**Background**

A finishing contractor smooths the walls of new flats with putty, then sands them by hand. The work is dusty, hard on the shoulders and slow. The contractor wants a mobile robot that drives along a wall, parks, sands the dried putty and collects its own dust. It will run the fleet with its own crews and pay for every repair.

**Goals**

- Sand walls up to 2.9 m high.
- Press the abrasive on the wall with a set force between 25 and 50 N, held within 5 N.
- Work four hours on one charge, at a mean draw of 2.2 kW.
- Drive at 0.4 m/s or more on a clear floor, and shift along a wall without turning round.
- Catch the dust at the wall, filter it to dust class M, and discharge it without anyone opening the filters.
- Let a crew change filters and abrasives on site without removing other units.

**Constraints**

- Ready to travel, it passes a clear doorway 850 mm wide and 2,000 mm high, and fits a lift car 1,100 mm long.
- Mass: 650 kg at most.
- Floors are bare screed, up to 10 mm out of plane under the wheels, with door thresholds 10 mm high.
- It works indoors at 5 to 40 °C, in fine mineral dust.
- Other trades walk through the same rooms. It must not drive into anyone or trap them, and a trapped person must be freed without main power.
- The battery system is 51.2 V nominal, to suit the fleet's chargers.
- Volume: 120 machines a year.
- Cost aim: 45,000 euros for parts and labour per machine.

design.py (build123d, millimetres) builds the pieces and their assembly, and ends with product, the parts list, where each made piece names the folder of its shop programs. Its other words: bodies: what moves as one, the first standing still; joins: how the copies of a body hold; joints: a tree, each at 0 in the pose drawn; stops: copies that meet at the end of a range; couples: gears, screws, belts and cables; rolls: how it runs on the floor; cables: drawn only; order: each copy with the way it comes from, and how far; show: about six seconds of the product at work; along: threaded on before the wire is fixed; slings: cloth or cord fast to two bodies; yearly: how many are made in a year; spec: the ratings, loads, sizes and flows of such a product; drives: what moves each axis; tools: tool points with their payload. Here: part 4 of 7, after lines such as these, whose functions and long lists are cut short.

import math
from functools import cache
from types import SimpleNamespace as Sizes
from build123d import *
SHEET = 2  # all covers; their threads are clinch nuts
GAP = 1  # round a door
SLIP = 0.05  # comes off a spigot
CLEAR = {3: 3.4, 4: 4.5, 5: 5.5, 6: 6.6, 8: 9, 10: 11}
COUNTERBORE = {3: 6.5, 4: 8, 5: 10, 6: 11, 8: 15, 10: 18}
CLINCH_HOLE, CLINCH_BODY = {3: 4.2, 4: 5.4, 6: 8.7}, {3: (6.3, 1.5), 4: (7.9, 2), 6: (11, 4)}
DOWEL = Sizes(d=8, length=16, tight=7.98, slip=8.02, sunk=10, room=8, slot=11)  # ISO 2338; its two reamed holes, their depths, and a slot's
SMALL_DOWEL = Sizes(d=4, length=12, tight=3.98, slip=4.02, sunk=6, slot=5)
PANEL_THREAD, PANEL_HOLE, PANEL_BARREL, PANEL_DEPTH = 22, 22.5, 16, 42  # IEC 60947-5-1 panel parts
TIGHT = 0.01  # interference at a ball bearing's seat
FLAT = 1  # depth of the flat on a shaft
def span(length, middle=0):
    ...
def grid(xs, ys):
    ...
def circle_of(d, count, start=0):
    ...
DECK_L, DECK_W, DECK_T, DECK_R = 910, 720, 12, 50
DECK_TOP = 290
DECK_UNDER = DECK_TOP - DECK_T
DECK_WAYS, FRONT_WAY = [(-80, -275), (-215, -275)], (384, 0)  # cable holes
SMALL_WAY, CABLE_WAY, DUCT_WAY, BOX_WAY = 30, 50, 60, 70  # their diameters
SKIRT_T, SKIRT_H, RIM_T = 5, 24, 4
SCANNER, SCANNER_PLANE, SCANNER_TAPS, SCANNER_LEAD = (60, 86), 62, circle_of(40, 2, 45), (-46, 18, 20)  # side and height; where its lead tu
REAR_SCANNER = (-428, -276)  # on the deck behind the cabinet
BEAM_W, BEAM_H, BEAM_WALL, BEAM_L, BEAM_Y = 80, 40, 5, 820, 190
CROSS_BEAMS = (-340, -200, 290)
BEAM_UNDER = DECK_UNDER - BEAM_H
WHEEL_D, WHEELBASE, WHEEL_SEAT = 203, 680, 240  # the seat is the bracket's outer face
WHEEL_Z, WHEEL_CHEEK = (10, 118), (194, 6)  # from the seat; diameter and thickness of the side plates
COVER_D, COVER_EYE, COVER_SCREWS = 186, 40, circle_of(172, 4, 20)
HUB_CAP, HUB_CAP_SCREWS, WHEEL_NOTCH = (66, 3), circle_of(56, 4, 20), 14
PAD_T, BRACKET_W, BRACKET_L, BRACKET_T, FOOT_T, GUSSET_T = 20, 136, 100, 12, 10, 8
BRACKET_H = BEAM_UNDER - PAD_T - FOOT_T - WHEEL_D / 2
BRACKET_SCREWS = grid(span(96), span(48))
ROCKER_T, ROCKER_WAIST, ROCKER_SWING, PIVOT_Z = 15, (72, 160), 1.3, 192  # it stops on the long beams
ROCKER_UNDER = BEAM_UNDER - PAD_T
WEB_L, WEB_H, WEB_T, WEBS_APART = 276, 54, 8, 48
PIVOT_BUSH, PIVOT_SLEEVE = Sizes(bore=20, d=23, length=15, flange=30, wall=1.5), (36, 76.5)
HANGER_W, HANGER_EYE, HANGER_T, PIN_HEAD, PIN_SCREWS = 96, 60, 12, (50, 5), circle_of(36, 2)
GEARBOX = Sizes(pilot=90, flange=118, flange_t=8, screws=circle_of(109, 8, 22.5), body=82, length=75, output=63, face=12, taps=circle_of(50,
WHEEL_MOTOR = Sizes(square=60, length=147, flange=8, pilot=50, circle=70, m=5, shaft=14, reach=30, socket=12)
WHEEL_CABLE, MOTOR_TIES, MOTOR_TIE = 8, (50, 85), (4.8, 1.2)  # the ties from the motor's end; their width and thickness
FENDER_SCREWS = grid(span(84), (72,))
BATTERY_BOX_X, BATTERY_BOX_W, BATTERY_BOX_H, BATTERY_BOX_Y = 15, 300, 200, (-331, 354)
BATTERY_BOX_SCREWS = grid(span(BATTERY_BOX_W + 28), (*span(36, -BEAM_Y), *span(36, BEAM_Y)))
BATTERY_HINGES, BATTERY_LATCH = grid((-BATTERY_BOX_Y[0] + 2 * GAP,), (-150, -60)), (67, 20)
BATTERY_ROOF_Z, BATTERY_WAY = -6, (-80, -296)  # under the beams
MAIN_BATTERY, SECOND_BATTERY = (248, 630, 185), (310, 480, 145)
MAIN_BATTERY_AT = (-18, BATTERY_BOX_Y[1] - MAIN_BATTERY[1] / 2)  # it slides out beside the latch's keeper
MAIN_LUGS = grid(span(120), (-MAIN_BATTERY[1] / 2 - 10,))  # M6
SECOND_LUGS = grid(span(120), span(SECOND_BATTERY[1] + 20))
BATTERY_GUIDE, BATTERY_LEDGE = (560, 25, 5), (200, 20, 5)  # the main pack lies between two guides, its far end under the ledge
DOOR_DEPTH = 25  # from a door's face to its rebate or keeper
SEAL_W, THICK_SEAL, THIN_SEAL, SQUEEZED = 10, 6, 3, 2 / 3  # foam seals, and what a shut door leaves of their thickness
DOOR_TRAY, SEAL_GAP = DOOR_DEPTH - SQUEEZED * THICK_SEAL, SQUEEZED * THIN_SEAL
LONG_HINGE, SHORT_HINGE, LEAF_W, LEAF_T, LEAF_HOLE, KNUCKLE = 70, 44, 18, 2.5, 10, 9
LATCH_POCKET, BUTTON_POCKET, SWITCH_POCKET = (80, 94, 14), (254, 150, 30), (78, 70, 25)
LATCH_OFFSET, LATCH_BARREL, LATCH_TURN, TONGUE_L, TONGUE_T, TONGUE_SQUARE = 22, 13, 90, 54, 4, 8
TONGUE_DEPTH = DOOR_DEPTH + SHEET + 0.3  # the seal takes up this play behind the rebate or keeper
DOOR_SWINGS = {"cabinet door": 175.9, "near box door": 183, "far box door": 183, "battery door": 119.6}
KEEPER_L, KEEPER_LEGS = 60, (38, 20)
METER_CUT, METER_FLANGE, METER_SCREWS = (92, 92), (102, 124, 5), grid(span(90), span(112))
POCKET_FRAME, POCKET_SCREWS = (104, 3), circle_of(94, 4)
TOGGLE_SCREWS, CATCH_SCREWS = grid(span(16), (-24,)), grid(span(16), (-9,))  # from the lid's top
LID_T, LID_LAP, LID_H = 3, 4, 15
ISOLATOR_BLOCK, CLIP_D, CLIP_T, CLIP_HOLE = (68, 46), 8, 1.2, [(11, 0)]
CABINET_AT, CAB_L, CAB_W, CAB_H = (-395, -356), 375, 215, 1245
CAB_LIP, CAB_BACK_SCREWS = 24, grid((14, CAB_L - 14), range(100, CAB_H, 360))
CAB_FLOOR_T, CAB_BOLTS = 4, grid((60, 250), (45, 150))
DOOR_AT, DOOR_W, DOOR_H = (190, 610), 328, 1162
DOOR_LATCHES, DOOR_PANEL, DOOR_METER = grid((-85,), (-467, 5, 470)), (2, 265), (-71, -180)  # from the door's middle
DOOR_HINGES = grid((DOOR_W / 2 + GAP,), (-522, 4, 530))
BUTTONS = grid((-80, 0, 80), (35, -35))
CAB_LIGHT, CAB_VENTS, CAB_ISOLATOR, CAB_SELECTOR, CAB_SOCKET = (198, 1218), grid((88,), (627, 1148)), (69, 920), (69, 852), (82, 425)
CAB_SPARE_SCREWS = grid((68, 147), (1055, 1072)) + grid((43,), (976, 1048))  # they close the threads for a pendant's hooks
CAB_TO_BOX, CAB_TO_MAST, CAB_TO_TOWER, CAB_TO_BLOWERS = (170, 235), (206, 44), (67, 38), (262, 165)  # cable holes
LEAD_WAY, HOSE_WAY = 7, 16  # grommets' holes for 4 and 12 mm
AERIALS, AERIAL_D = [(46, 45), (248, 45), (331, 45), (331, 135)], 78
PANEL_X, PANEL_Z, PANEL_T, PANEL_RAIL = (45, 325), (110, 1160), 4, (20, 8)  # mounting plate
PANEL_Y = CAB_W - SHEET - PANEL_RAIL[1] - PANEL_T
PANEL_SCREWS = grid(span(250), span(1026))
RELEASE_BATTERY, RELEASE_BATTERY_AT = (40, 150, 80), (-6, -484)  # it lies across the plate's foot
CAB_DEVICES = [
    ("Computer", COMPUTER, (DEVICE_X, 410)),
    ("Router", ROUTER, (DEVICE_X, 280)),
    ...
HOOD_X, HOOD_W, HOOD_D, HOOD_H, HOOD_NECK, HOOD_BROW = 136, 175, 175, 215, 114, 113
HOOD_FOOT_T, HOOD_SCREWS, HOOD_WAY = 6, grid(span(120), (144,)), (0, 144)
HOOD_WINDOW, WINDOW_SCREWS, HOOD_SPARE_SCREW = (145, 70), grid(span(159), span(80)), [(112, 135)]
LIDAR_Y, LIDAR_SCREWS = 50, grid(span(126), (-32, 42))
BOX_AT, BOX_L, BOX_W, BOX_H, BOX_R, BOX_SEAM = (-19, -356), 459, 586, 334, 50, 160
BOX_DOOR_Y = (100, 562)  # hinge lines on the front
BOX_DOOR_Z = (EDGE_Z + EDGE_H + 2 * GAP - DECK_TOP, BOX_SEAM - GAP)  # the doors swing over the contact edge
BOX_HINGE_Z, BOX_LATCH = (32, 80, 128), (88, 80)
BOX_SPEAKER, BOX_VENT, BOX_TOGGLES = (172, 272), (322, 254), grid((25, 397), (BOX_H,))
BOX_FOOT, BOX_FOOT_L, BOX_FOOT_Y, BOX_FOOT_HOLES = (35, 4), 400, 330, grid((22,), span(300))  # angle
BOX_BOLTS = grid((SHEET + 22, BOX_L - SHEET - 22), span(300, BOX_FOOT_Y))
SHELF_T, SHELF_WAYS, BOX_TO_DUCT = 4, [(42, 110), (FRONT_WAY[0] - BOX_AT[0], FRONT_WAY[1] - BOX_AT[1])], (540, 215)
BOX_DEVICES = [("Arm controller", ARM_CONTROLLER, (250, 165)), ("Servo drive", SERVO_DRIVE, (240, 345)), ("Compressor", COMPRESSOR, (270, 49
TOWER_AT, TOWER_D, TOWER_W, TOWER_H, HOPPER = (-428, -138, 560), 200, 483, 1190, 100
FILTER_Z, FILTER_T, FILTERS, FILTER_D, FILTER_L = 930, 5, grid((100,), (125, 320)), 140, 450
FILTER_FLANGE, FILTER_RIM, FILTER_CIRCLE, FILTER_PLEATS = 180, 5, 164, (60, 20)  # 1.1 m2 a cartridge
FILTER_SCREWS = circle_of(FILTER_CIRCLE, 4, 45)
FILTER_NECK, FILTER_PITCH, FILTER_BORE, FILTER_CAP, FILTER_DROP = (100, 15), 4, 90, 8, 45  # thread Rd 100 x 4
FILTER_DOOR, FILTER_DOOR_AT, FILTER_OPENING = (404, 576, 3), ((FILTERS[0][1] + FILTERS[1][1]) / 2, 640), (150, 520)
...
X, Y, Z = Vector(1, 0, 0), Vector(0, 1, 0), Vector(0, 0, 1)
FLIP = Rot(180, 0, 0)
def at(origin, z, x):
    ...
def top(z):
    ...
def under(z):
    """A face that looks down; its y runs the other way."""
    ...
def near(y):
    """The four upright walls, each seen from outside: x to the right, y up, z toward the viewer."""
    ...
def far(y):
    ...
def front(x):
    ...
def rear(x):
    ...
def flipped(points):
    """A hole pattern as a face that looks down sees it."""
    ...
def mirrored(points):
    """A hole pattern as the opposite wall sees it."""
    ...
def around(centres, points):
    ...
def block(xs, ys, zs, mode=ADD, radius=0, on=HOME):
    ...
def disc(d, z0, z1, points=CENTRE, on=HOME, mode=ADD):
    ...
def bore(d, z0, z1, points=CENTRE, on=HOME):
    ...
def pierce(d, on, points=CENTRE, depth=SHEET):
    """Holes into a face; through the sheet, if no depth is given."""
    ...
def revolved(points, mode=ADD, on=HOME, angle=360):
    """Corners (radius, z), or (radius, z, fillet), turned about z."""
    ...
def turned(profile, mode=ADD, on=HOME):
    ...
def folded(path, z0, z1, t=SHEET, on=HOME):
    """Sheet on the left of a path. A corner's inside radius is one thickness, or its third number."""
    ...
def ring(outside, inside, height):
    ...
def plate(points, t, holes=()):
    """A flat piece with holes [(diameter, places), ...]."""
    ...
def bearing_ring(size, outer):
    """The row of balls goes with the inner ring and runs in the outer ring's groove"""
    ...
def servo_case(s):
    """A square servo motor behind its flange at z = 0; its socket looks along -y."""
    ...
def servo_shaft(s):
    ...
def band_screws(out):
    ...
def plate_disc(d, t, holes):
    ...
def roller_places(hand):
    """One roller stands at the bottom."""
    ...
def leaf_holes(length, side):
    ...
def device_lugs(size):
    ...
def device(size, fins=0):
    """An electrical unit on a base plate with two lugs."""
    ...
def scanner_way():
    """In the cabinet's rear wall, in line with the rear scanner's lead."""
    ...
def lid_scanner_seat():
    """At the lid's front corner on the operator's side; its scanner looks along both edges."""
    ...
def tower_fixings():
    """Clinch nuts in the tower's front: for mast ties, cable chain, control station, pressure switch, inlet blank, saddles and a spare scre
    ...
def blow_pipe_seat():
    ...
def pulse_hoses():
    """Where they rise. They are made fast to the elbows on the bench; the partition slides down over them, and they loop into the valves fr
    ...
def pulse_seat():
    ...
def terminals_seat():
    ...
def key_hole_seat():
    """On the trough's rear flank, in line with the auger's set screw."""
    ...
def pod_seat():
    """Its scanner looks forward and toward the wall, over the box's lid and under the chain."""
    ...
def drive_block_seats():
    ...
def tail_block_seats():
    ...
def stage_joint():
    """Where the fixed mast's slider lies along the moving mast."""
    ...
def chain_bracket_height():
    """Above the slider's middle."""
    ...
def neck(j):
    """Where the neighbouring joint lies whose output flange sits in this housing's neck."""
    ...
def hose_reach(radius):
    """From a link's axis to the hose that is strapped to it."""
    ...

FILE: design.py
def strap(radius):
    with BuildPart() as band:
        disc(2 * (radius + STRAP_T), *span(STRAP_W))
        disc(HOSE_D + 2 + 2 * STRAP_T, *span(STRAP_W), [(hose_reach(radius), 0)])
        block((radius, radius + 18), span(14), span(STRAP_W))
        bore(2 * radius, *span(2 * STRAP_W))
        bore(HOSE_D + 2, *span(STRAP_W), [(hose_reach(radius), 0)])
    return band.part


@cache
def make_upper_arm_strap():
    return strap(UPPER_STRAP_R)


@cache
def make_forearm_strap():
    return strap(FORE_STRAP_R)


# ======== Sanding head ========
def bracket_taps():
    return [tuple(Vector(x, y).rotate(Axis.Z, turn))[:2] for turn in SENSOR_TURNS for x, y in SENSOR_SCREWS]


@cache
def make_head_adapter():
    with BuildPart() as adapter:
        block(span(ADAPTER[0]), span(ADAPTER[1]), (0, ADAPTER_T), radius=ADAPTER_R)
        turned([(0, 0), (TOOL_PILOT - SLIP, 0), (TOOL_PILOT - SLIP, -ADAPTER_PILOT, 0.5), (0, -ADAPTER_PILOT)])
        bore(CLEAR[6], 0, ADAPTER_T, TOOL_SCREWS + flipped(FLOAT_SCREWS))
        bore(COUNTERBORE[6], ADAPTER_T - 6.5, ADAPTER_T, TOOL_SCREWS)
        bore(6.05, 0, ADAPTER_T, [TOOL_DOWEL])
        bore(4, 0, ADAPTER_T, bracket_taps())
    return adapter.part


def regulator_seat():
    return far(FLOAT_BODY[1] / 2) * Pos(0, REGULATOR_Z)


def junction_seat():
    return rear(-FLOAT_BODY[0] / 2) * Pos(0, REGULATOR_Z)


@cache
def make_junction_box():
    return device(JUNCTION)


@cache
def make_float_cylinder():
    width, height, length = FLOAT_BODY
    with BuildPart() as body:
        block(span(width), span(height), (0, length), radius=5)
        for x, y in grid(span(width), span(50)):
            block(span(8, x), span(6, y), (0, length), CUT)  # sensor slots
        bore(16.1, 20, length, FLOAT_RODS)
        bore(10.1, length / 2, length)
        bore(20.1, *span(FLOAT_STROKE + 12, length / 2))
        pierce(6, under(0), FLOAT_SCREWS, 14)
        pierce(4, regulator_seat(), device_lugs(REGULATOR), 8)
        pierce(4, junction_seat(), device_lugs(JUNCTION), 8)
    return body.part

@cache
def make_float_slide():
    width, height, t = FLOAT_PLATE
    face = CASE_Z - ADAPTER_T
    with BuildPart() as slide:
        block(span(width), span(height), (face - t, face), radius=6)
        disc(16, 40, face - t, FLOAT_RODS)
        disc(10, FLOAT_BODY[2] / 2, face - t)
        disc(20, *span(12, FLOAT_BODY[2] / 2))
        bore(CLEAR[5], face - t, face, FLOAT_PLATE_SCREWS)
    return slide.part


@cache
def make_regulator():
    with BuildPart() as valve:
        add(device(REGULATOR))
        turned([(0, 0), (30, 0), (30, 10, 2), (0, 10)], on=top(REGULATOR[2]) * Pos(8, -8))  # gauge
    return valve.part


def sensor_seat():
    """The outer face of a bracket's wing, which leans out so that the beam passes the shroud."""
    lean = math.radians(SENSOR_TILT)
    return at((SENSOR_R, 0, -SENSOR_BRACKET_T), (math.cos(lean), 0, -math.sin(lean)), (math.sin(lean), 0, math.cos(lean))) * Pos(36, 0)


@cache
def make_sensor_bracket():
    tip, t = (sensor_seat() * Pos(28, 0)).position, SENSOR_BRACKET_T
    with BuildPart() as bracket:
        folded([(44, -t), (SENSOR_R, -t), (tip.X, tip.Z)], *span(RANGE_SENSOR[1]), t, near(0))
        pierce(CLEAR[4], HOME, SENSOR_SCREWS, t)
        pierce(CLEAR[3], sensor_seat(), SENSOR_TAPS, t)
    return bracket.part


def pulley_way():
    """The slot in the case's roof in which the motor's pulley goes in and slides."""
    half = PULLEY_WAY / 2
    return (BELT_CENTRES + TAKE_UP[0] - half, BELT_CENTRES + TAKE_UP[1] + half), span(PULLEY_WAY), half - 1


@cache
def make_belt_case():
    ends, width, radius = CASE_POCKET
    with BuildPart() as case:
        block(CASE_X, span(CASE_W), (0, CASE_H), radius=CASE_R)
        block(ends, span(width), (CASE_ROOF, CASE_H), CUT, radius)
        block((CASE_STEP[0], CASE_X[1]), span(CASE_W), (0, CASE_STEP[1]), CUT)
        xs, ys, corner = pulley_way()
        block(xs, ys, (0, CASE_ROOF), CUT, corner)
        bore(5, 0, CASE_TAP, FLOAT_PLATE_SCREWS)
        pierce(5, Pos(BELT_CENTRES, 0) * under(CASE_STEP[1]), SLOT_SCREWS, CASE_TAP)
        pierce(5, top(CASE_H), HUB_SCREWS + CASE_SCREWS, CASE_TAP)
        pierce(SMALL_DOWEL.tight, top(CASE_H), HUB_DOWELS, SMALL_DOWEL.sunk)
    return case.part


def take_up_slots():
    return [((x - TAKE_UP[1] - CLEAR[5] / 2, x - TAKE_UP[0] + CLEAR[5] / 2), span(CLEAR[5], y), 2.5) for x, y in SLOT_SCREWS]


@cache
def make_motor_plate():
    (length, t), pilot = MOTOR_PLATE, DISC_MOTOR.pilot
    with BuildPart() as slide:
        block(span(length), span(CASE_W), (0, t), radius=4)
        turned([(0, 0), (pilot + 1, 0), (pilot, 0.5), (pilot, t), (0, t)], CUT)
        bore(5, 0, t, circle_of(DISC_MOTOR.circle, 4, 45))
        for xs, ys, corner in take_up_slots():
            block(xs, ys, (0, t), CUT, corner)
    return slide.part


@cache
def make_slot_washer():
    return ring(10, 5.3, 1)


@cache
def make_disc_motor():
    with BuildPart() as motor:
        add(servo_case(DISC_MOTOR))
        disc(58, -DISC_MOTOR.length - 4, -DISC_MOTOR.length)
    return motor.part


@cache
def make_disc_motor_shaft():
    return servo_shaft(DISC_MOTOR)


def pulley_d(teeth):
    """Over the teeth of an HTD 5M pulley."""
    return teeth * BELT_PITCH / math.pi - 1.14


def pulley(teeth, shaft, length, flanged):
    d = pulley_d(teeth)
    rim = [(d + 6, 9), (d + 6, 10.5), (d, 10.5), (d, 27.5), (d + 6, 27.5), (d + 6, 29)] if flanged else [(d, 9), (d, 29, 1)]
    with BuildPart() as wheel:
        turned([(shaft, 0), (34, 0), (34, 9), *rim, (22, 29), (22, length), (shaft, length)])
        bore(3.2, 10.5, 27.5 if flanged else 29, circle_of(d - 1, teeth))
        pierce(5, front(17), [(0, 4.5)], 12)
    return wheel.part


@cache
def make_motor_pulley():
    """It has no flanges, so that it slides endwise into the slack belt."""
    return pulley(PULLEY_TEETH[0], DISC_MOTOR.shaft + 0.02, 30, flanged=False)


@cache
def make_spindle_pulley():
    return pulley(PULLEY_TEETH[1], SPINDLE_BEARING[0] + 0.03, SHROUD_Z - PULLEY_Z, flanged=True)


@cache
def make_belt():
    small, large = (pulley_d(teeth) / 2 for teeth in PULLEY_TEETH)
    sin = (large - small) / BELT_CENTRES
    cos = math.sqrt(1 - sin * sin)
    with BuildPart() as belt:
        for out, mode in ((1.7, ADD), (0, CUT)):  # its back, without the 2.1 mm teeth in the pulleys' grooves
            a, b = large + out, small + out
            with BuildSketch():
                with BuildLine():
                    ThreePointArc((a * sin, a * cos), (-a, 0), (a * sin, -a * cos))
                    ThreePointArc((BELT_CENTRES + b * sin, b * cos), (BELT_CENTRES + b, 0), (BELT_CENTRES + b * sin, -b * cos))
                    for side in (cos, -cos):
                        Line((a * sin, a * side), (BELT_CENTRES + b * sin, b * side))
                make_face()
            extrude(amount=BELT_W, mode=mode)
    return belt.part


@cache
def make_shroud():
    r = SHROUD_D / 2
    with BuildPart() as shroud:
        revolved([(SHROUD_EYE / 2, 0), (r, 0, SHROUD_R + SHEET), (r, SHROUD_H), (r - SHEET, SHROUD_H), (r - SHEET, SHEET, SHROUD_R), (SHROUD_EYE / 2, SHEET)])
        bore(CLEAR[5], 0, SHEET, HUB_SCREWS + CASE_SCREWS)
        bore(CLEAR[SMALL_DOWEL.d], 0, SHEET, HUB_DOWELS)
        bore(STUB_BORE, 0, SHEET, [STUB_AT])
        bore(CLINCH_HOLE[4], 0, SHEET, around([STUB_AT], flipped(STUB_SCREWS)))
    return shroud.part


def hub_profile():
    outside, width = SPINDLE_BEARING[1] - 2 * TIGHT, SPINDLE_BEARING[2]
    return [(outside, 0, 0.5), (SHROUD_EYE - 0.2, 0, 0.3), (SHROUD_EYE - 0.2, SHEET), (HUB_FLANGE, SHEET), (HUB_FLANGE, SHEET + 6), (48, SHEET + 6), (48, HUB_L), (outside, HUB_L, 0.5),
            (outside, HUB_L - width), (outside - 5, HUB_L - width), (outside - 5, width), (outside, width)]


@cache
def make_spindle_hub():
    with BuildPart() as hub:
        turned(hub_profile())
        bore(CLEAR[5], 0, HUB_L, HUB_SCREWS)
        bore(SMALL_DOWEL.slip, 0, HUB_L, HUB_DOWELS)
    return hub.part


def spindle_profile():
    """From the pulley's end."""
    journal, shoulder, face = SPINDLE_BEARING[0] + TIGHT, SHROUD_Z + HUB_L - PULLEY_Z, SPINDLE_FACE - PULLEY_Z
    return [(0, 0), (journal, 0, 0.8), (journal, shoulder), (22, shoulder), (22, face - 8), (SPINDLE_FLANGE, face - 8), (SPINDLE_FLANGE, face),
            (SPINDLE_PILOT - SLIP, face), (SPINDLE_PILOT - SLIP, face + PLATE_T, 0.5), (0, face + PLATE_T)]


@cache
def make_spindle():
    face = SPINDLE_FACE - PULLEY_Z
    with BuildPart() as spindle:
        turned(spindle_profile())
        block((SPINDLE_BEARING[0] / 2 - FLAT, 20), span(20), (0, SPINDLE_FLAT), CUT)
        pierce(5, top(face), PLATE_SCREWS, 8)
    return spindle.part


@cache
def make_spindle_bearing_inner():
    return bearing_ring(SPINDLE_BEARING, False)


@cache
def make_spindle_bearing_outer():
    return bearing_ring(SPINDLE_BEARING, True)


@cache
def make_drive_plate():
    return plate_disc(PAD_D, PLATE_T, [(SPINDLE_PILOT + 0.25, CENTRE), (CLEAR[5], PLATE_SCREWS), (16, PAD_HOLES)])


@cache
def make_foam_pad():
    return plate_disc(PAD_D, FOAM_T, [(PAD_EYE, CENTRE), (16, PAD_HOLES)])


@cache
def make_abrasive_disc():
    return plate_disc(PAD_D, ABRASIVE_T, [(PAD_EYE, CENTRE), (16, PAD_HOLES)])


@cache
def make_brush_holder():
    return ring(SHROUD_D + 32, SHROUD_D, 12)


@cache
def make_brush():
    tufts = [p for pair in zip(circle_of(SHROUD_D + 38, 60), circle_of(SHROUD_D + 28, 60, 3)) for p in pair]
    return plate(tufts, WALL_Z - BRUSH_Z - 12, [(SHROUD_D + 12, CENTRE)])


@cache
def make_head_bumper():
    r, (z0, z1) = SHROUD_D / 2 + 0.05, BUMPER_Z
    with BuildPart() as edge:
        revolved([(r, 0), (r + 23, 0, 11), (r + 23, z1 - z0, 11), (r, z1 - z0)], angle=BUMPER_ARC)
    return edge.part


# ======== Putting it together ========
PLACES, STEP_OF, BODIES, JOINS, ORDER = {}, {}, {"frame": []}, [], []
JOINTS, STOPS, COUPLES, DRIVES, WHEELS = [], [], [], [], []
HALF_TURN = Rot(0, 0, 180)


class Bench:
    """A place where pieces go together. It notes each copy's place, body, join and step."""

    def __init__(self, frame=HOME, body="frame", steps=None):
        self.frame, self.body, self.steps = frame, body, [] if steps is None else steps

    def on(self, place=HOME, body=None):
        """The same work, measured from another place."""
        return Bench(self.frame * place, body or self.body, self.steps)

    def aside(self, place=HOME, body=None):
        """A group that is built aside."""
        return Bench(self.frame * place, body or self.body)

    def point(self, *xyz):
        return [round(v, 4) for v in (self.frame * Pos(*xyz)).position]

    def way(self, direction=Z):
        return [round(v, 6) for v in (self.frame * Pos(direction)).position - self.frame.position]

    def also(self, piece, place=HOME, body=None, **joins):
        """One more copy in the last step; joins as weld=copy or glue=[copies]."""
        PLACES.setdefault(piece, []).append(self.frame * place)
        copy = f"{piece}-{len(PLACES[piece])}"
        BODIES.setdefault(body or self.body, []).append(copy)
        self.steps[-1]["put"].append(copy)
        STEP_OF[copy] = (self.steps, self.steps[-1])
        JOINS.extend([copy, other, kind] for kind, others in joins.items() for other in ([others] if isinstance(others, str) else others))
        return copy

    def way_in(self, way, travel, path):
        return {"path": [self.way(move) for move in path]} if path else {"from": self.way(way), "travel": travel}

    def put(self, piece, place=HOME, way=Z, travel=80, body=None, path=(), **joins):
        """A copy in a step of its own; way, or a path of several moves, is where it comes from, in the piece's coordinates."""
        self.steps.append({"put": [], **self.on(place).way_in(way, travel, path)})
        return self.also(piece, place, body, **joins)

    def lay(self, piece, place, how, body=None, **joins):
        self.steps.append({"put": [], "in_place": how})
        return self.also(piece, place, body, **joins)

    def take(self, name, group, way=Z, travel=150, path=()):
        """A finished group; way or path is in the group's coordinates."""
        self.steps += [{"group": name, "steps": group.steps}, {"put": ["@" + name], **group.way_in(way, travel, path)}]

    def screws(self, kind, m, length, face, points, **more):
        self.steps.append({"put": [], **({} if "path" in more else {"from": self.on(face).way(), "travel": length + 2}), **more})
        return [self.also(f"{kind} screw M{m}x{length}", face * Pos(x, y)) for x, y in points]

    def clinch(self, m, face, points, sheet):
        """Nuts behind a face of a sheet, pressed in right after the sheet's own step."""
        press, (steps, step) = self.aside(face * under(-SHEET)), STEP_OF[sheet]
        press.steps.append({"put": [], "from": press.way(), "travel": 4})
        for point in flipped(points):
            press.also(f"Clinch nut M{m}", Pos(point), press=sheet)
        steps.insert(steps.index(step) + 1, *press.steps)

    def dowels(self, pin, face, points, into):
        self.steps.append({"put": [], "from": self.on(face).way(), "travel": pin.sunk + 2})
        for x, y in points:
            self.also(f"Dowel {pin.d}x{pin.length}", face * Pos(x, y, -pin.sunk), press=into)

    def grommet(self, hole, wall, face):
        self.put(f"Grommet {hole}x{wall}", face, travel=wall + 4)

    def sunk_screws(self, m, length, seats, **more):
        for seat in seats:
            self.screws("Countersunk", m, length, seat, CENTRE, **more)

    def joint(self, name, parent, moves, limits=None, kind="hinge", axis=Z, **more):
        JOINTS.append({"name": name, "type": kind, "on": parent, "moves": moves, "at": self.point(0, 0, 0), "axis": self.way(axis), **({"range": list(limits)} if limits else {}), **more})


def drive(joint, by, rated, peak, speed, brake=False):
    DRIVES.append({"joint": joint, "by": by, "rated": rated, "peak": peak, "speed": speed, "brake": brake})


def fit_panel_part(face, piece, plate_piece=None):
    """A 22 mm part through a sheet, with its nut behind."""
    if plate_piece:
        face.put(plate_piece, travel=40)
    face.put(piece, top(SHEET if plate_piece else 0), travel=70)
    face.put("Panel nut", under(-SHEET), travel=42)


def weld_pocket(face, piece, size, to):
    """Gives the pocket's floor."""
    face.put(piece, under(-SHEET - size[2]), travel=30, weld=to)
    return face.on(top(-size[2]))


def screw_pocket(face):
    """A switch pocket that comes off with its frame; gives its floor."""
    t = POCKET_FRAME[1]
    recess = face.aside()
    floor = weld_pocket(recess.on(top(-t)), "Switch pocket", SWITCH_POCKET, recess.put("Pocket frame", top(-SHEET - t)))
    face.take("socket pocket", recess, -Z, 30)
    face.screws("Button", 3, 6, HOME, POCKET_SCREWS)
    return Bench(floor.frame, face.body, face.steps)


def fit_latch(floor, name):
    seat = floor.on(Pos(-LATCH_OFFSET, 0))
    barrel = seat.put("Latch", travel=40)
    spindle = seat.also("Latch spindle", under(LATCH_POCKET[2] - TONGUE_DEPTH), name)
    seat.put("Panel nut", under(-SHEET), travel=20)
    seat.joint(name, floor.body, name, (0, LATCH_TURN), holds_by=[barrel, spindle])  # the handle folds out and turns with the spindle


def fit_tongue(face):
    """From the door's inside."""
    seat = face.on(Pos(-LATCH_OFFSET, 0) * under(-TONGUE_DEPTH))
    tongue = seat.put("Latch tongue", travel=5)
    seat.put("Tongue washer", top(TONGUE_T), travel=5)
    seat.screws("Button", 4, 8, top(TONGUE_T + 1), CENTRE)
    return tongue


def weld_keeper(face, x, to):
    """On the wall that stands at x beside a door; the tongue turns in behind it."""
    return face.put("Latch keeper", at((x, 0, -DOOR_DEPTH), Y, X), X, 20, weld=to)


def hang_door(name, seams, size, frame, leaf, latches, shut, tongue=None):
    """A seam has the frame on its right; a latch is (name, face, keeper); shut: the two copies that meet; tongue: if the door brings it along."""
    length = LONG_HINGE if size == "Long" else SHORT_HINGE
    for seam in seams:
        seam.put(f"{size} frame leaf", travel=15)
        seam.also(f"{size} door leaf", body=name)
        for half, side, sheet in ((seam, 1, frame), (seam.on(body=name), -1, leaf)):
            half.clinch(4, HOME, leaf_holes(length, side), sheet)
            half.screws("Button", 4, 8, top(LEAF_T), leaf_holes(length, side))
    catches = [[tongue or fit_tongue(face.on(body=latch)), keeper] for latch, face, keeper in latches]
    opened = {latch: LATCH_TURN for latch, _, _ in latches}
    seams[0].on(top(KNUCKLE / 2 + 0.5)).joint(name, "frame", name, (0, DOOR_SWINGS[name]), axis=Y, after=opened, holds_by=catches[0])
    STOPS.append({"joint": name, "at": 0, "between": shut})


def fit_toggle(face, sheet=None):
    if sheet:
        face.clinch(3, HOME, TOGGLE_SCREWS, sheet)
    face.put("Toggle latch", travel=20)  # drawn shut; its lever swings past centre and frees the lid
    face.also("Toggle catch")
    face.screws("Button", 3, 5, top(1.5), TOGGLE_SCREWS)
    face.screws("Button", 3, 5, top(LID_LAP + 2), CATCH_SCREWS)


def fit_vent(face, to):
    face.put("Filter fan", travel=45, snap=to)
    face.also("Fan wheel")  # it turns in its unit
    face.also("Fan slide", top(5))


def fit_devices(face, devices):
    for piece, size, place in devices:
        face.put(piece, Pos(place), travel=30)
        face.screws("Button", 4, 8, Pos(*place, 2), device_lugs(size))


def fit_hose_end(face, sheet):
    face.clinch(4, HOME, STUB_SCREWS, sheet)
    stub = face.put("Hose stub", travel=20)
    face.screws("Button", 4, 8, top(4), STUB_SCREWS)
    cuff_ = face.put("Hose cuff", top(STUB_L - 36), travel=40, press=stub)
    face.put("Hose clip", top(16), travel=50, clamp=cuff_)


DECK_HALVES = (HOME, HALF_TURN)
REAR_EYE = Pos(*REAR_SCANNER, DECK_TOP) * HALF_TURN
PIVOT = rear(-WHEELBASE / 2) * Pos(0, PIVOT_Z)


def build_frame(shop):
    frame = shop.aside()
    deck = frame.put("Deck", top(DECK_UNDER))
    beams = [frame.put("Long beam", Pos(0, y, BEAM_UNDER), -Z, weld=deck) for y in span(2 * BEAM_Y)]
    across = [frame.put("Cross beam", Pos(x, 0, BEAM_UNDER) * Rot(0, 0, 90), -Z, weld=[deck, *beams]) for x in CROSS_BEAMS]
    for y, beam_ in zip(span(2 * BEAM_Y), beams):
        frame.put("Wheel pad", Pos(WHEELBASE / 2, y, BEAM_UNDER - PAD_T), -Z, weld=beam_)
    for z in (-BEAM_W / 2 - HANGER_T, BEAM_W / 2):
        frame.put("Axle hanger", PIVOT * top(z), -Y, weld=[deck, across[0]])
    for half in DECK_HALVES:
        frame.put("Deck skirt", half * top(DECK_UNDER - SKIRT_H), -Z, weld=deck)
    shop.take("chassis frame", frame)
    for half in DECK_HALVES:
        end = shop.on(half * top(DECK_UNDER - SKIRT_H))
        end.put("Deck rim")
        for face, points in band_screws(RIM_T):
            end.screws("Button", 5, 10, face, points)
    shop.put("Safety scanner", REAR_EYE)
    shop.screws("Cap", 3, 16, REAR_EYE * under(-DECK_T), flipped(SCANNER_TAPS))


def build_rear_axle(shop):
    axle = shop.aside(body="rear axle")
    pivot = axle.on(PIVOT)
    rocker = axle.put("Rocker plate", Pos(-WHEELBASE / 2, 0, ROCKER_UNDER))
    webs = [pivot.put("Rocker web", top(z - WEB_T / 2), -Y, weld=rocker) for z in span(WEBS_APART)]
    sleeve = pivot.put("Rocker sleeve", weld=webs)
    for end in (HOME, FLIP):
        pivot.put("Pivot bush", end * top(PIVOT_SLEEVE[1] / 2), travel=20, press=sleeve)
    shop.take("rear axle", axle, -Z, 90)
    hanger = shop.on(PIVOT * top(BEAM_W / 2 + HANGER_T))
    hanger.put("Pivot pin", travel=110)
    hanger.screws("Cap", 5, 16, top(PIN_HEAD[1]), PIN_SCREWS)
    pivot.joint("rear axle", "frame", "rear axle", span(2 * ROCKER_SWING), axis=-Z, holds_by="load")  # the floor sets it
    STOPS.extend({"joint": "rear axle", "at": end, "between": [rocker, f"Long beam-{k + 1}"]} for k, end in enumerate(span(2 * ROCKER_SWING)))


def build_battery_box(shop):
    origin = Pos(BATTERY_BOX_X, 0, BEAM_UNDER)
    face = near(BATTERY_BOX_Y[0] - DOOR_DEPTH) * Pos(0, -BATTERY_BOX_H / 2)
    latch = Pos(BATTERY_LATCH) * HALF_TURN
    box = shop.aside(origin)
    shell = box.put("Battery box")
    end = box.put("Battery box end", far(BATTERY_BOX_Y[1]), weld=shell)
    keeper = weld_keeper(box.on(face * latch), BATTERY_LATCH[0] + SHEET - BATTERY_BOX_W / 2, shell)
    pack = Pos(*MAIN_BATTERY_AT, SHEET - BATTERY_BOX_H)
    (width, length, height), t = MAIN_BATTERY, BATTERY_GUIDE[2]
    for x, z in ((-width / 2 - GAP - t, 2 * SHEET), (width / 2 + GAP, 0)):
        box.put("Battery guide", pack * front(x) * Pos(0, z), Y, BATTERY_BOX_H, weld=shell)
    box.put("Battery ledge", pack * Pos(0, length / 2, height + GAP), weld=end)
    box.put("Battery box roof", top(BATTERY_ROOF_Z), weld=[shell, end])
    box.grommet(CABLE_WAY, SHEET, Pos(-BATTERY_BOX_X, 0) * Pos(*BATTERY_WAY, BATTERY_ROOF_Z + SHEET))
    box.clinch(6, pack, MAIN_LUGS, shell)
    box.put("Main battery", pack, -Y, 720)
    box.screws("Cap", 6, 10, pack * top(3), MAIN_LUGS)
    door = box.aside(face, "battery door")
    leaf = door.put("Battery door")
    fit_latch(weld_pocket(door.on(latch), "Dark latch pocket", LATCH_POCKET, leaf), "battery latch")
    seal = door.put("Battery door seal", top(-DOOR_TRAY), -Z, glue=leaf)
    tongue = fit_tongue(door.on(latch, "battery latch"))
    box.take("battery door", door, path=[X * -KEEPER_LEGS[0], Z * 60])
    seams = [box.on(rear(-BATTERY_BOX_W / 2) * Pos(place) * HALF_TURN) for place in BATTERY_HINGES]
    hang_door("battery door", seams, "Short", shell, leaf, [("battery latch", box.on(face * latch), keeper)], [seal, shell], tongue)
    shop.take("battery box", box, -Z, 30)
    shop.screws("Cap", 5, 8, origin * under(-SHEET), BATTERY_BOX_SCREWS)


def build_wheel(shop, name, x, side):
    """On the bench's body. side: -1 toward the operator, 1 toward the wall."""
    axle = (far if side > 0 else near)(side * WHEEL_SEAT) * Pos(-side * x, WHEEL_D / 2)
    hand = 1 if x * side > 0 else -1
    foot_at = at((0, BRACKET_H, -BRACKET_L / 2), Y, X)
    module = shop.aside(axle)
    upright = module.put("Bracket plate")
    foot = module.put("Bracket foot", foot_at, weld=upright)
    for across in span(BRACKET_W - GUSSET_T):
        module.put("Bracket gusset", at((across, BRACKET_H, -BRACKET_T), X, -Z), X, weld=[upright, foot])
    fender = module.aside()
    cheek = fender.put("Fender cheek")
    fender.put("Fender", top(SHEET), weld=cheek)
    module.take(f"{name} fender", fender, travel=20)
    module.screws("Button", 5, 10, top(SHEET), FENDER_SCREWS)
    case = module.put("Wheel gearbox", way=-Z, travel=110)
    output = module.also("Wheel output", body=name)
    motor = module.also("Wheel motor", top(-GEARBOX.length) * HALF_TURN)
    module.screws("Cap", 5, 18, under(-BRACKET_T - GEARBOX.flange_t), GEARBOX.screws)
    module.screws("Cap", 5, 16, under(-GEARBOX.length - WHEEL_MOTOR.flange), circle_of(WHEEL_MOTOR.circle, 4, 45))
    wheel = module.on(body=name)
    wheel.put("Right wheel hub" if hand > 0 else "Left wheel hub", travel=130)
    rollers = [wheel.also("Right wheel roller" if hand > 0 else "Left wheel roller", place) for place in roller_places(hand)]
    wheel.screws("Cap", 6, 20, top(GEARBOX.face + 10), GEARBOX.taps)
    cover = wheel.aside(top(WHEEL_Z[1]))
    cover.put("Wheel cover")
    cover.put("Hub cap", top(-HUB_CAP[1]), -Z)
    cover.screws("Button", 3, 6, top(SHEET), HUB_CAP_SCREWS)
    wheel.take(f"{name} cover", cover, travel=40)
    wheel.screws("Button", 4, 8, top(WHEEL_Z[1] + SHEET), COVER_SCREWS)
    shop.take(f"{name} module", module, Z, 260)
    shop.screws("Cap", 8, 20, axle * foot_at * FLIP, BRACKET_SCREWS, path=[module.way(Y * -25), module.way(Z * -120)])
    for z in MOTOR_TIES:
        shop.lay("Motor tie", axle * top(z - GEARBOX.length - WHEEL_MOTOR.length), "tied", tie=motor)
    module.joint(name, shop.body, name, axis=Z * side)
    drive(name, [case, output], 60, 150, math.degrees(500 / (WHEEL_D / 2)), True)
    WHEELS.append([name, *rollers])

def fit_lift_module(mast, name, moving, position, sense, post=0):
    """Rails, screw drive and slider in a mast. sense: 1 if the module's z points up; post: height of the tail buffers' posts."""
    turning, middle = f"{name} screw", mast.on(front(LEDGE) * Pos(0, position), moving)
    mast.grommet(MAST_WAY_D, MAST_W // 2 - CELL_Y, near(-MAST_W / 2) * Pos(MAST_WAY))
    for y in span(2 * RAIL_Y):
        mast.put("Rail", front(LEDGE) * Pos(y, RAIL_Z))
        runners = [middle.also("Rail block", Pos(place)) for place in BLOCKS if place[0] == y]
        seats, covered = front(LEDGE + RAIL_SEAT) * Pos(y, RAIL_Z), [p for p in RAIL_HOLES if abs(RAIL_Z + p[1] - position) < SLIDER_L / 2]
        mast.screws("Cap", 5, 20, seats, [p for p in RAIL_HOLES if p not in covered])
        mast.screws("Cap", 5, 20, seats, covered, aside={runner: mast.way(Z * SLIDER_L) for runner in runners})
    unit = mast.aside(Pos(SCREW_X, 0))
    unit.put("Drive block", top(DRIVE_Z))
    inners = []
    for k in (2, 1):
        unit.put("Thrust bearing outer", top(THRUST_Z - k * SCREW_BEARING[2]))
        inners.append(unit.also("Thrust bearing inner", top(THRUST_Z - k * SCREW_BEARING[2]), turning))
    unit.put("Bearing retainer", top(THRUST_Z))
    unit.screws("Cap", 5, 16, top(THRUST_Z + RETAINER_T), RETAINER_SCREWS)
    low = [unit.put("Buffer", Pos(x - SCREW_X, y, THRUST_Z + RETAINER_T)) for x, y in BUFFERS]
    spindle, nut_at = unit.aside(), top(position + HOLDER_AT - HOLDER[2] / 2)
    screw = spindle.put("Ball screw", top(THRUST_Z), body=turning, press=inners)
    nut = spindle.also("Ball nut", nut_at, moving)
    spindle.put("Tail bearing outer", top(TAIL_Z))  # pressed on while the bare screw stands on the anvil; the nut holder passes over it
    spindle.also("Tail bearing inner", top(TAIL_Z), turning, press=screw)
    unit.take(f"{name} screw with its tail bearing", spindle, travel=80)
    unit.put("Lock nut", under(THRUST_Z - 2 * SCREW_BEARING[2]), body=turning)
    coupling = unit.put("Coupling", top(DRIVE_Z), -Z, body=turning, clamp=screw)
    motor = unit.put("Lift motor", top(DRIVE_Z), -Z)
    shaft = unit.also("Lift motor shaft", top(DRIVE_Z), turning, clamp=coupling)
    unit.screws("Cap", 5, 18, under(DRIVE_Z - LIFT_MOTOR.flange), circle_of(LIFT_MOTOR.circle, 4, 45))
    unit.put("Nut holder", top(position + HOLDER_AT), travel=TAIL_Z - position + 50, body=moving)
    unit.on(nut_at, moving).screws("Cap", 6, 20, under(-NUT_FLANGE[2]), NUT_SCREWS)
    mast.take(f"{name} drive", unit, X, 100)
    mast.sunk_screws(6, 16, drive_block_seats())
    mast.put("Tail block", Pos(SCREW_X, 0, TAIL_Z))
    mast.sunk_screws(6, 16, tail_block_seats())
    end = mast.aside(top(MAST_L))
    end.put("Mast end")
    if post:
        end.screws("Set", 4, 16, top(8), BUFFERS)
        for x, y in BUFFERS:
            end.put("Buffer post", Pos(x, y) * FLIP)
    high = [end.put("Buffer", Pos(x, y) * under(-post)) for x, y in BUFFERS]
    mast.take(f"{name} end", end, travel=40 + post)
    mast.screws("Cap", 6, 20, top(MAST_L + END_T - 6), END_SCREWS)
    slider = middle.put("Slider", top(BLOCK_H))
    middle.screws("Cap", 5, 16, top(BLOCK_H + SLIDER_SEAT), around(BLOCKS, BLOCK_TAPS))
    middle.screws("Cap", 6, 20, top(BLOCK_H + HOLDER_SEAT), HOLDER_HOLES)
    middle.dowels(DOWEL, top(BLOCK_H + SLIDER_T), SLIDER_DOWELS, slider)
    ends = [sense * (z - position) for z in (SLIDER_ENDS[0], SLIDER_ENDS[1] - post)]
    axis = mast.on(Pos(SCREW_X, 0, THRUST_Z))
    mast.on(Pos(LEDGE + RAIL_H, RAIL_Y, position)).joint(name, mast.body, moving, sorted(ends), "slide", Z * sense)
    axis.joint(turning, mast.body, turning, axis=Z * sense)
    STOPS.extend({"joint": name, "at": z, "between": [slider, buffers[0]]} for z, buffers in zip(ends, (low, high)))
    COUPLES.append({"follows": turning, "drive": name, "ratio": -360 / SCREW_LEAD, "between": [screw, nut], "unit": True})
    drive(name, [motor, shaft], 2100, 6000, 180, True)


FIXED_MAST = Pos(MAST_X, 0, DECK_TOP + MAST_FOOT_T)
MOVING_MAST = Pos(MAST_X + SLIDER_FACE, 0, MAST_TOP - END_T) * FLIP
CARRIAGE = front(MAST_X + 2 * SLIDER_FACE) * Pos(0, MAST_TOP - END_T - CARRIAGE_AT)


def build_lift(shop):
    foot = shop.aside(Pos(MAST_X, 0, DECK_TOP))
    base = foot.put("Mast foot")
    post = foot.put("Mast post", top(MAST_FOOT_T) * rear(0), Y, weld=base)
    for y in (-MAST_POST[0] / 2 + CHEEK_T, MAST_POST[0] / 2):
        foot.put("Mast cheek", top(MAST_FOOT_T) * near(y), Y, 260, weld=[base, post])
    shop.dowels(DOWEL, foot.frame, MAST_FOOT_DOWELS, "Deck-1")
    shop.take("mast foot", foot)
    shop.screws("Cap", 10, 25, FIXED_MAST, MAST_FOOT_BOLTS)
    fixed = shop.aside(FIXED_MAST)
    channel = fixed.put("Fixed mast")
    fit_lift_module(fixed, "mast", "mast", SLIDER_ENDS[0], 1)
    for x, z in LOOP_CLIPS:
        clip = fixed.on(at((x, MAST_W / 2, z), Y, X))
        clip.put("Cable clip", travel=15)
        clip.screws("Button", 4, 8, top(2 * CLIP_T), CLIP_HOLE)
    shop.take("fixed mast", fixed, X, 200)
    shop.screws("Cap", 8, 25, FIXED_MAST * rear(-MAST_POST[2]), POST_SCREWS)
    # The bellows' ends hold by self-adhesive hook-and-loop tape, and pull off for service
    shop.put("Mast bellows", FIXED_MAST, X, glue=[base, "Slider-1"])
    shop.put("Mast wiper", FIXED_MAST * front(MAST_D), glue=[channel, "Mast end-1"])
    moving = shop.aside(MOVING_MAST, "mast")
    moving.put("Moving mast")
    fit_lift_module(moving, "carriage", "carriage", CARRIAGE_AT, -1, BUFFER_POST)
    moving.put("Mast end", FLIP)
    moving.screws("Cap", 6, 20, under(6 - END_T), END_SCREWS)
    shop.take("moving mast", moving, X, 120)
    mast = shop.on(MOVING_MAST, "mast")
    mast.screws("Button", 8, 20, front(MAST_BACK) * Pos(0, stage_joint()), STAGE_SCREWS)
    mast.put("Upper bellows", way=X, glue=["Mast end-3", "Slider-2"])
    mast.put("Lower bellows", top(CARRIAGE_AT + SLIDER_L / 2), X, glue=["Mast end-2", "Slider-2"])
    carriage = shop.aside(CARRIAGE, "carriage")
    face = carriage.put("Carriage plate")
    for x in (CARRIAGE_T - CARRIAGE_W / 2, CARRIAGE_W / 2):
        rib = carriage.put("Carriage rib", at((x, 0, -CARRIAGE_LAND), -X, Y), Y, weld=face)
    carriage.put("Carriage edge", Pos(0, CARRIAGE_Z[0], CARRIAGE_T / 2), -Y, glue=face)
    for y, depth in LEAD_CLIPS:
        carriage.put("Lead clip", front(CARRIAGE_W / 2) * Pos(y, -depth), glue=rib)
    carriage.dowels(DOWEL, Pos(0, ARM_Z, CARRIAGE_T), BASE_DOWELS, face)
    bracket = Pos(0, chain_bracket_height(), CARRIAGE_T)
    carriage.put("Chain bracket", bracket)
    carriage.screws("Button", 5, 16, bracket * top(CHAIN_BRACKET_T), CHAIN_BRACKET_SCREWS)
    shop.take("carriage", carriage)
    shop.on(CARRIAGE, "carriage").screws("Cap", 8, 20, top(CARRIAGE_T - 8), CARRIAGE_SCREWS)


TOWER = Pos(TOWER_AT)
AUGER = TOWER * Pos(TOWER_D / 2, 0, AUGER_Z) * far(HOPPER - STAND_T)
SPOUT = TOWER * Pos(TOWER_D / 2, 0, AUGER_Z) * far(TOWER_W - HOPPER + STAND_T)
POD = TOWER * Pos(TOWER_D, *POD_AT)


def fit_filters(tower, back):
    """Holders, blowers and the pulse cleaning from above; then the cartridges, through their door."""
    shoulder = FILTER_Z + FILTER_T + FILTER_RIM - FILTER_NECK[1]
    for k, (place, turn) in enumerate(zip(FILTERS, BLOW_TURNS)):
        tower.put("Filter holder", Pos(*place, shoulder), travel=280)
        jet = tower.aside(Pos(*place, BLOWER_Z - PULSE_RING_H) * Rot(0, 0, turn))
        spacer = jet.put("Pulse ring")
        pipe = jet.put("Blow pipe", blow_pipe_seat() * top(-FILTER_FLANGE / 2), travel=110, glue=spacer)
        jet.put("Air elbow", blow_pipe_seat(), travel=20, crimp=pipe)  # its nut swages a ferrule onto the pipe
        tower.take(f"blow pipe {k + 1}", jet, travel=260)
        tower.put("Blower", Pos(*place, BLOWER_Z), travel=250)
        tower.screws("Cap", 5, 35, Pos(*place, BLOWER_Z + 4), FILTER_SCREWS)
    cover = tower.aside()
    partition = cover.put("Blower partition")
    for piece, size, seat in (("Pulse unit", PULSE_UNIT, pulse_seat()), ("Tower terminals", TOWER_TERMINALS, terminals_seat())):
        cover.clinch(4, seat, device_lugs(size), partition)
        fit_devices(cover.on(seat), [(piece, size, (0, 0))])
    for place in pulse_hoses():
        cover.grommet(HOSE_WAY, SHEET, Pos(*place, BLOWER_Z + BLOWER_SHOULDER + SHEET))
    tower.take("blower partition", cover, travel=260)
    tower.screws("Cap", 5, 8, top(FILTER_Z + FILTER_T + SHEET), PARTITION_SCREWS)
    for place in FILTERS:
        tower.put("Filter cartridge", Pos(*place, shoulder), path=[Z * -FILTER_DROP, X * -TOWER_D])
    door = tower.on(rear(0) * Pos(-FILTER_DOOR_AT[0], FILTER_DOOR_AT[1]))
    door.clinch(6, HOME, FILTER_DOOR_SCREWS, back)
    door.put("Filter door gasket", glue=back)
    door.put("Filter door", top(SEAL_GAP))
    for place in FILTER_DOOR_SCREWS:
        door.put("Thumb screw", Pos(*place, SEAL_GAP + FILTER_DOOR[2]), travel=14)  # dry, by hand


def fit_spout(tower, stand_):
    """It comes off with its gate, to clear the trough."""
    seat = tower.on(SPOUT)
    seat.screws("Cap", 6, 10, HOME, SPOUT_PINS)
    seat.put("Gate seal", travel=130, glue=stand_)
    spout = seat.aside()
    tube = spout.put("Spout", top(GATE_Z), weld=spout.put("Spout collar", top(FELT_GAP)))
    flange = spout.put("Spout flange", top(SPOUT_MOUTH), weld=tube)
    spout.put("Gate seal", top(SPOUT_MOUTH + GATE_T), glue=flange)
    pivot = spout.on(Pos(0, GATE_PIVOT, SPOUT_MOUTH))
    case = pivot.put("Gate motor", way=-Z, travel=12)
    shaft = pivot.also("Gate output", body="gate")
    pivot.screws("Button", 4, 10, top(GATE_T), GATE_MOTOR_SCREWS)
    gate = pivot.on(top(GATE_Z), "gate")
    gate.put("Gate")
    gate.screws("Button", 4, 10, top(GATE_T), GATE_SCREWS)
    seat.take("spout", spout, travel=130)
    for half in (HOME, HALF_TURN):
        fit_toggle(seat.on(half * front(SPOUT_TOGGLE) * Pos(0, SPOUT_CATCH)))
    pivot.joint("gate", "frame", "gate", (0, GATE_SWING), axis=-Z)
    drive("gate", [case, shaft], 10, 15, 30)


def build_tower(shop):
    tower = shop.aside(TOWER)
    whole, face = tower.on(TOWER.inverse()), tower.on(front(TOWER_D))
    shell = tower.put("Tower shell")
    hopper = face.put("Hopper front", top(-SHEET), weld=shell)
    chutes = [tower.put("Hopper chute", Pos(TOWER_D / 2, y) * Rot(0, 0, turn), X * way, TOWER_D, weld=[shell, hopper])
              for y, turn, way in ((HOPPER, 180, 1), (TOWER_W - HOPPER, 0, -1))]
    bulkhead = tower.put("Bulkhead", near(TOWER_W / 2), -X, TOWER_D, weld=shell)
    deck = tower.put("Filter plate", top(FILTER_Z), -X, TOWER_D, weld=[shell, bulkhead])
    baffle = tower.put("Inlet baffle", near(BAFFLE_Y), -X, TOWER_D, weld=[shell, deck])
    sheet = tower.aside(front(0))
    back = sheet.put("Tower back", weld=[shell, bulkhead, deck, baffle, *chutes])
    tower.take("tower back with its nuts", sheet, -Z, 80)
    bed = tower.on(Pos(TOWER_D / 2, TOWER_W / 2, AUGER_Z))
    trough = bed.put("Trough", way=-Z, weld=[hopper, back])
    stands = [Pos(TOWER_D / 2, HOPPER, AUGER_Z) * HALF_TURN, Pos(TOWER_D / 2, TOWER_W - HOPPER, AUGER_Z)]
    tower.put("Motor stand", stands[0], Y, weld=trough)
    end = tower.put("Spout stand", stands[1], Y, weld=trough)
    for half in (HOME, HALF_TURN):
        whole.put("Toggle lug", SPOUT * half * front(SPOUT_TOGGLE - GATE_T) * Pos(0, SPOUT_CATCH), Y, weld=end)
    pod = whole.on(POD)
    hood = pod.put("Sensor pod", way=X, weld=shell)
    pod.put("Pod cheek", front(POD_L), weld=hood)
    pod.clinch(4, near(0) * Pos(POD_SADDLE), SADDLE_SCREWS, hood)
    pod.grommet(HOSE_WAY, SHEET, pod_seat() * Pos(SCANNER_LEAD[:2]))
    pod.put("Safety scanner", pod_seat(), (X + Y).normalized())
    pod.screws("Button", 3, 6, pod_seat() * under(-SHEET), flipped(SCANNER_TAPS))
    for place in stands:
        tower.grommet(SMALL_WAY, STAND_T, place * near(0) * Pos(STAND_WAY))

    conveyor = whole.on(AUGER)
    case = conveyor.put("Auger motor", way=-Z, travel=40)
    shaft = conveyor.also("Auger output", body="auger")
    conveyor.screws("Cap", 4, 12, under(-6), AUGER_MOTOR_SCREWS)
    auger = conveyor.on(body="auger")
    auger.put("Auger", travel=400)
    auger.screws("Set", 6, 8, front(AUGER_SHAFT / 2 - FLAT + 8), [(0, AUGER_SCREW)], travel=TROUGH_R + 10)
    bed.put("Trough plug", key_hole_seat(), travel=6)
    conveyor.joint("auger", "frame", "auger")
    drive("auger", [case, shaft], 8, 16, 240)
    fit_spout(whole, end)

    fit_filters(tower, back)
    fit_vent(tower.on(far(TOWER_W) * Pos(-TOWER_VENT[0], TOWER_VENT[1])), shell)
    fit_panel_part(tower.on(near(0) * Pos(TOWER_LEAD)), "Elbow gland")
    fit_hose_end(face.on(Pos(TOWER_INLET)), shell)
    for port in (VACUUM_PORT, PULSE_PORT):
        face.grommet(LEAD_WAY, SHEET, Pos(port))
    face.clinch(4, HOME, tower_fixings(), shell)
    face.screws("Button", 4, 8, HOME, TOWER_SPARE_SCREW)
    face.put("Inlet blank", Pos(TOWER_BLANK))
    face.screws("Button", 4, 8, Pos(*TOWER_BLANK, SHEET), STUB_SCREWS)
    fit_devices(face, [("Control station", STATION, STATION_AT), ("Pressure switch", PRESSURE_SWITCH, PRESSURE_SWITCH_AT)])
    tower.put("Tower lid", Pos(TOWER_D / 2, TOWER_W / 2, TOWER_H))
    for y, z in TOWER_TOGGLES:
        fit_toggle(face.on(Pos(y, z)), shell)
        fit_toggle(tower.on(rear(0) * Pos(-y, z)), back)
    shop.take("dust tower", tower, -X, 200)
    for place in stands:
        shop.screws("Cap", 8, 14, TOWER * place * top(DECK_TOP - TOWER_AT[2] - AUGER_Z + STAND_T), STAND_BOLTS)
    for turn in (HOME, FLIP):
        tie = shop.on(Pos(TOWER_AT[0] + TOWER_D, 0, TIE_Z) * turn * Pos(0, MAST_W / 2))
        tie.put("Mast tie", way=Y, travel=40)
        for leg in (front(STAND_T) * Pos(TIE_SEATS[0], 0), far(STAND_T) * Pos(-TIE_SEATS[1], 0)):
            tie.put("Tie washer", leg, travel=45)
            tie.screws("Button", 4, 12, leg * top(TIE_WASHER[1]), TIE_SCREWS, travel=45)


CABINET = Pos(*CABINET_AT, DECK_TOP)
PANEL = near(PANEL_Y) * Pos(sum(PANEL_X) / 2, sum(PANEL_Z) / 2)


def build_hood(cabinet):
    hood = cabinet.aside(Pos(HOOD_X, 0, CAB_H))
    roof = hood.put("Hood roof")
    brow = hood.put("Hood brow", way=-Y, travel=130, weld=roof)
    foot = hood.put("Hood foot", way=-Z, weld=[roof, brow])
    for side, end in ((-1, "rear"), (1, "front")):
        sheet = hood.aside(front(side * (HOOD_W - SHEET) / 2 - SHEET / 2))
        cheek = sheet.put("Hood cheek", weld=[roof, brow, foot])
        hood.take(f"{end} hood cheek with its nut", sheet, side * Z, 80)
        outside, spare = (front(HOOD_W / 2), HOOD_SPARE_SCREW) if side > 0 else (rear(-HOOD_W / 2), mirrored(HOOD_SPARE_SCREW))
        hood.clinch(3, outside, spare, cheek)
        hood.screws("Button", 3, 5, outside, spare)
    pane = hood.on(near(0) * Pos(0, (HOOD_BROW + HOOD_H) / 2))
    pane.clinch(3, HOME, WINDOW_SCREWS, brow)
    hood.clinch(4, Pos(0, LIDAR_Y) * under(HOOD_BROW), flipped(LIDAR_SCREWS), brow)
    pane.put("Hood window")
    pane.screws("Button", 3, 6, top(SHEET), WINDOW_SCREWS)
    hood.put("Lidar", Pos(0, LIDAR_Y, HOOD_BROW), -Y, 130)
    hood.also("Lidar base", Pos(0, LIDAR_Y, HOOD_BROW - 4))
    hood.screws("Button", 4, 8, Pos(0, LIDAR_Y) * under(HOOD_BROW - 4), flipped(LIDAR_SCREWS))
    cabinet.take("lidar hood", hood)
    cabinet.screws("Cap", 6, 10, Pos(HOOD_X, 0) * under(CAB_H - SHEET), flipped(HOOD_SCREWS))
    cabinet.grommet(SMALL_WAY, SHEET + HOOD_FOOT_T, Pos(HOOD_X, 0) * Pos(HOOD_WAY) * under(CAB_H - SHEET))


def build_cabinet(shop):
    cabinet = shop.aside(CABINET)
    side, face, opening = cabinet.on(near(0)), cabinet.on(front(CAB_L)), near(0) * Pos(DOOR_AT)
    shell = cabinet.put("Cabinet shell")
    rebate = cabinet.put("Door rebate", opening * under(-SHEET - DOOR_DEPTH), travel=30, weld=shell)
    isolator = weld_pocket(face.on(Pos(CAB_ISOLATOR)), "Switch pocket", SWITCH_POCKET, shell)
    latches = [(f"{level} cabinet latch", cabinet.on(opening * Pos(place)), rebate) for level, place in zip(("lower", "middle", "upper"), DOOR_LATCHES)]
    cabinet.put("Cabinet floor", way=-Z, weld=shell)
    cabinet.put("Cabinet roof", top(CAB_H - SHEET), weld=shell)
    for place in AERIALS:
        fit_panel_part(cabinet.on(Pos(*place, CAB_H)), "Aerial")
    fit_panel_part(cabinet.on(Pos(*CAB_TO_BLOWERS, CAB_H)), "Cable gland")
    build_hood(cabinet)
    fit_panel_part(isolator, "Isolator", "Isolator plate")
    isolator.put("Isolator block", under(SHEET - PANEL_BARREL), travel=30)
    fit_panel_part(screw_pocket(face.on(Pos(CAB_SOCKET))), "Charge socket")
    fit_panel_part(face.on(Pos(CAB_SELECTOR)), "Brake release", "Selector plate")
    cabinet.grommet(LEAD_WAY, SHEET, scanner_way())
    face.clinch(3, HOME, CAB_SPARE_SCREWS, shell)
    face.screws("Button", 3, 5, HOME, CAB_SPARE_SCREWS)
    for place in CAB_VENTS:
        fit_vent(face.on(Pos(place)), shell)
    side.put("Light bar", Pos(CAB_LIGHT), snap=shell)
    seal = cabinet.put("Cabinet door seal", opening * top(-DOOR_DEPTH), glue=rebate)

    door = cabinet.aside(opening, "cabinet door")
    leaf = door.put("Cabinet door")
    floors = [weld_pocket(door.on(Pos(place)), "Latch pocket", LATCH_POCKET, leaf) for place in DOOR_LATCHES]
    desk = weld_pocket(door.on(Pos(DOOR_PANEL)), "Button pocket", BUTTON_POCKET, leaf)
    for floor, (name, _, _) in zip(floors, latches):
        fit_latch(floor, name)
    for piece, place in zip(("Red button", "White lamp", "Green button", "Amber button", "Stop button", "Selector"), BUTTONS):
        fit_panel_part(desk.on(Pos(place)), piece, {"Stop button": "Stop collar", "Selector": "Selector plate"}.get(piece))
    door.put("Battery meter", Pos(DOOR_METER), -Z)
    door.screws("Button", 3, 6, Pos(DOOR_METER), METER_SCREWS)
    cabinet.take("cabinet door", door)
    hang_door("cabinet door", [cabinet.on(opening * Pos(place)) for place in DOOR_HINGES], "Long", shell, leaf, latches, [leaf, seal])
    cabinet.clinch(4, far(CAB_W - SHEET), mirrored(CAB_BACK_SCREWS), shell)
    shop.take("cabinet", cabinet, -Y, 250)
    shop.screws("Cap", 8, 14, CABINET * top(CAB_FLOOR_T), CAB_BOLTS)
    for way in DECK_WAYS:
        shop.grommet(CABLE_WAY, DECK_T + CAB_FLOOR_T, Pos(*way, DECK_TOP + CAB_FLOOR_T))

    wall = shop.aside(CABINET)
    back, panel = wall.put("Cabinet back", near(CAB_W)), wall.on(PANEL)
    for y in sorted({y for _, y in PANEL_SCREWS}):
        panel.put("Plate rail", Pos(0, y, -PANEL_T - PANEL_RAIL[1]), weld=back)
    for way in (CAB_TO_MAST, CAB_TO_TOWER):
        wall.grommet(CABLE_WAY, SHEET, near(CAB_W - SHEET) * Pos(way))
    panel.put("Mounting plate", top(-PANEL_T))
    panel.screws("Cap", 6, 10, HOME, PANEL_SCREWS)
    fit_devices(panel, CAB_DEVICES)
    fit_devices(panel.on(Pos(RELEASE_BATTERY_AT) * Rot(0, 0, 90)), [("Release battery", RELEASE_BATTERY, (0, 0))])
    shop.take("electrics", wall, Y)
    shop.screws("Button", 4, 8, CABINET * far(CAB_W), mirrored(CAB_BACK_SCREWS))


BOX = Pos(*BOX_AT, DECK_TOP)
SHELF = top(BOX_SEAM + GAP + SHELF_T)

def build_low_box(shop):
    shop.grommet(SMALL_WAY, DECK_T, Pos(*FRONT_WAY, DECK_TOP))
    pack = shop.on(BOX * Pos(BOX_L / 2, BOX_W / 2))
    pack.put("Second battery")
    pack.screws("Cap", 6, 14, top(3), SECOND_LUGS)
    box = shop.aside(BOX)
    latches = [near(0) * Pos(BOX_LATCH), far(BOX_W) * Pos(-BOX_LATCH[0], BOX_LATCH[1]) * HALF_TURN]
    shell = box.put("Box shell")
    shelf = box.put("Box shelf", SHELF * top(-SHELF_T), -X, BOX_L, weld=shell)
    back = box.put("Box back", front(0), -Z, weld=[shell, shelf])
    box.put("Box foot", Pos(SHEET, BOX_FOOT_Y), -Z, weld=back)
    box.put("Box foot", Pos(BOX_L - SHEET, BOX_FOOT_Y) * HALF_TURN, -Z, weld=shell)
    box.put("Cable duct", Pos(0, BOX_W), -X, weld=back)
    keepers = [weld_keeper(box.on(latch), SHEET - BOX_LATCH[0], back) for latch in latches]
    posts = [box.put("Door post", near(y), -Y, BOX_H, weld=[shell, shelf]) for y in (BOX_DOOR_Y[0] + GAP + SHEET, BOX_DOOR_Y[1] - GAP)]
    sills = [box.put(f"{side} door sill", way=-Z, weld=[back, post]) for side, post in zip(("Near", "Far"), posts)]
    for side, latch, keeper, sill, y, turn in zip(("near", "far"), latches, keepers, sills, BOX_DOOR_Y, (HOME, HALF_TURN)):
        box.put(f"{side.capitalize()} door seal", way=Plane(latch).z_dir, travel=120, glue=[sill, back, shelf])
        door = box.aside(body=f"{side} box door")
        leaf = door.put(door.body.capitalize())
        for z, way in ((BOX_DOOR_Z[0], -Z), (BOX_DOOR_Z[1] - SHEET, Z)):
            door.put(f"{side.capitalize()} door rib", top(z), way, weld=leaf)
        fit_latch(weld_pocket(door.on(latch), "Latch pocket", LATCH_POCKET, leaf), f"{side} box latch")
        box.take(door.body, door, Plane(latch).z_dir)
        seams = [box.on(front(BOX_L) * Pos(y, z) * turn) for z in BOX_HINGE_Z]
        hang_door(door.body, seams, "Short", shell, leaf, [(f"{side} box latch", box.on(latch), keeper)], [leaf, keeper])
    past_screws = [Z * 30, X * 10, Z * 170]
    shop.take("low box", box, path=past_screws)
    placed = shop.on(BOX)
    placed.screws("Cap", 8, 14, top(BOX_FOOT[1]), BOX_BOLTS)
    placed.grommet(BOX_WAY, 2 * SHEET + GAP, front(SHEET) * Pos(CAB_TO_BOX))
    placed.grommet(DUCT_WAY, SHEET, front(SHEET) * Pos(BOX_TO_DUCT))
    for way in SHELF_WAYS:
        placed.grommet(CABLE_WAY, SHELF_T, SHELF * Pos(way))
    fit_devices(placed.on(SHELF), BOX_DEVICES)
    fit_vent(placed.on(near(0) * Pos(BOX_VENT)), shell)
    placed.put("Speaker", near(0) * Pos(BOX_SPEAKER), snap=shell)
    lid = placed.aside(top(BOX_H))
    sheet = lid.put("Box lid", top(-SHEET))
    lid.put("Box lid rim", way=-Z, weld=sheet)
    lid.put("Box lid seal", top(-SHEET - THIN_SEAL), -Z, glue=sheet)
    corner = top(-SHEET) * lid_scanner_seat()
    lid.grommet(HOSE_WAY, SHEET, corner * Pos(SCANNER_LEAD[:2]))
    lid.put("Safety scanner", corner)
    lid.screws("Button", 3, 6, corner * under(-SHEET), flipped(SCANNER_TAPS))
    shop.take("box lid", lid, path=past_screws)
    for x, z in BOX_TOGGLES:
        fit_toggle(placed.on(near(0) * Pos(x, z)), shell)
        fit_toggle(placed.on(far(BOX_W) * Pos(-x, z)), shell)


# The arm's chain: each joint's housing, and the output flange that turns in it.
ARM_BASE = CARRIAGE * Pos(0, ARM_Z, CARRIAGE_T)
OUT_1 = ARM_BASE * under(BASE_SEAT)
J1 = OUT_1 * Rot(0, 0, -90 - POSE[0])
OUT_2 = J1 * neck(LARGE)
J2 = OUT_2 * Rot(0, 0, -POSE[1])
J3 = J2 * Pos(UPPER_ARM, 0) * HALF_TURN
OUT_3 = J3 * Rot(0, 0, 180 - POSE[2])
J4 = OUT_3 * at((FOREARM, 0, ELBOW_NECK + SMALL.neck_z), -Z, -X)
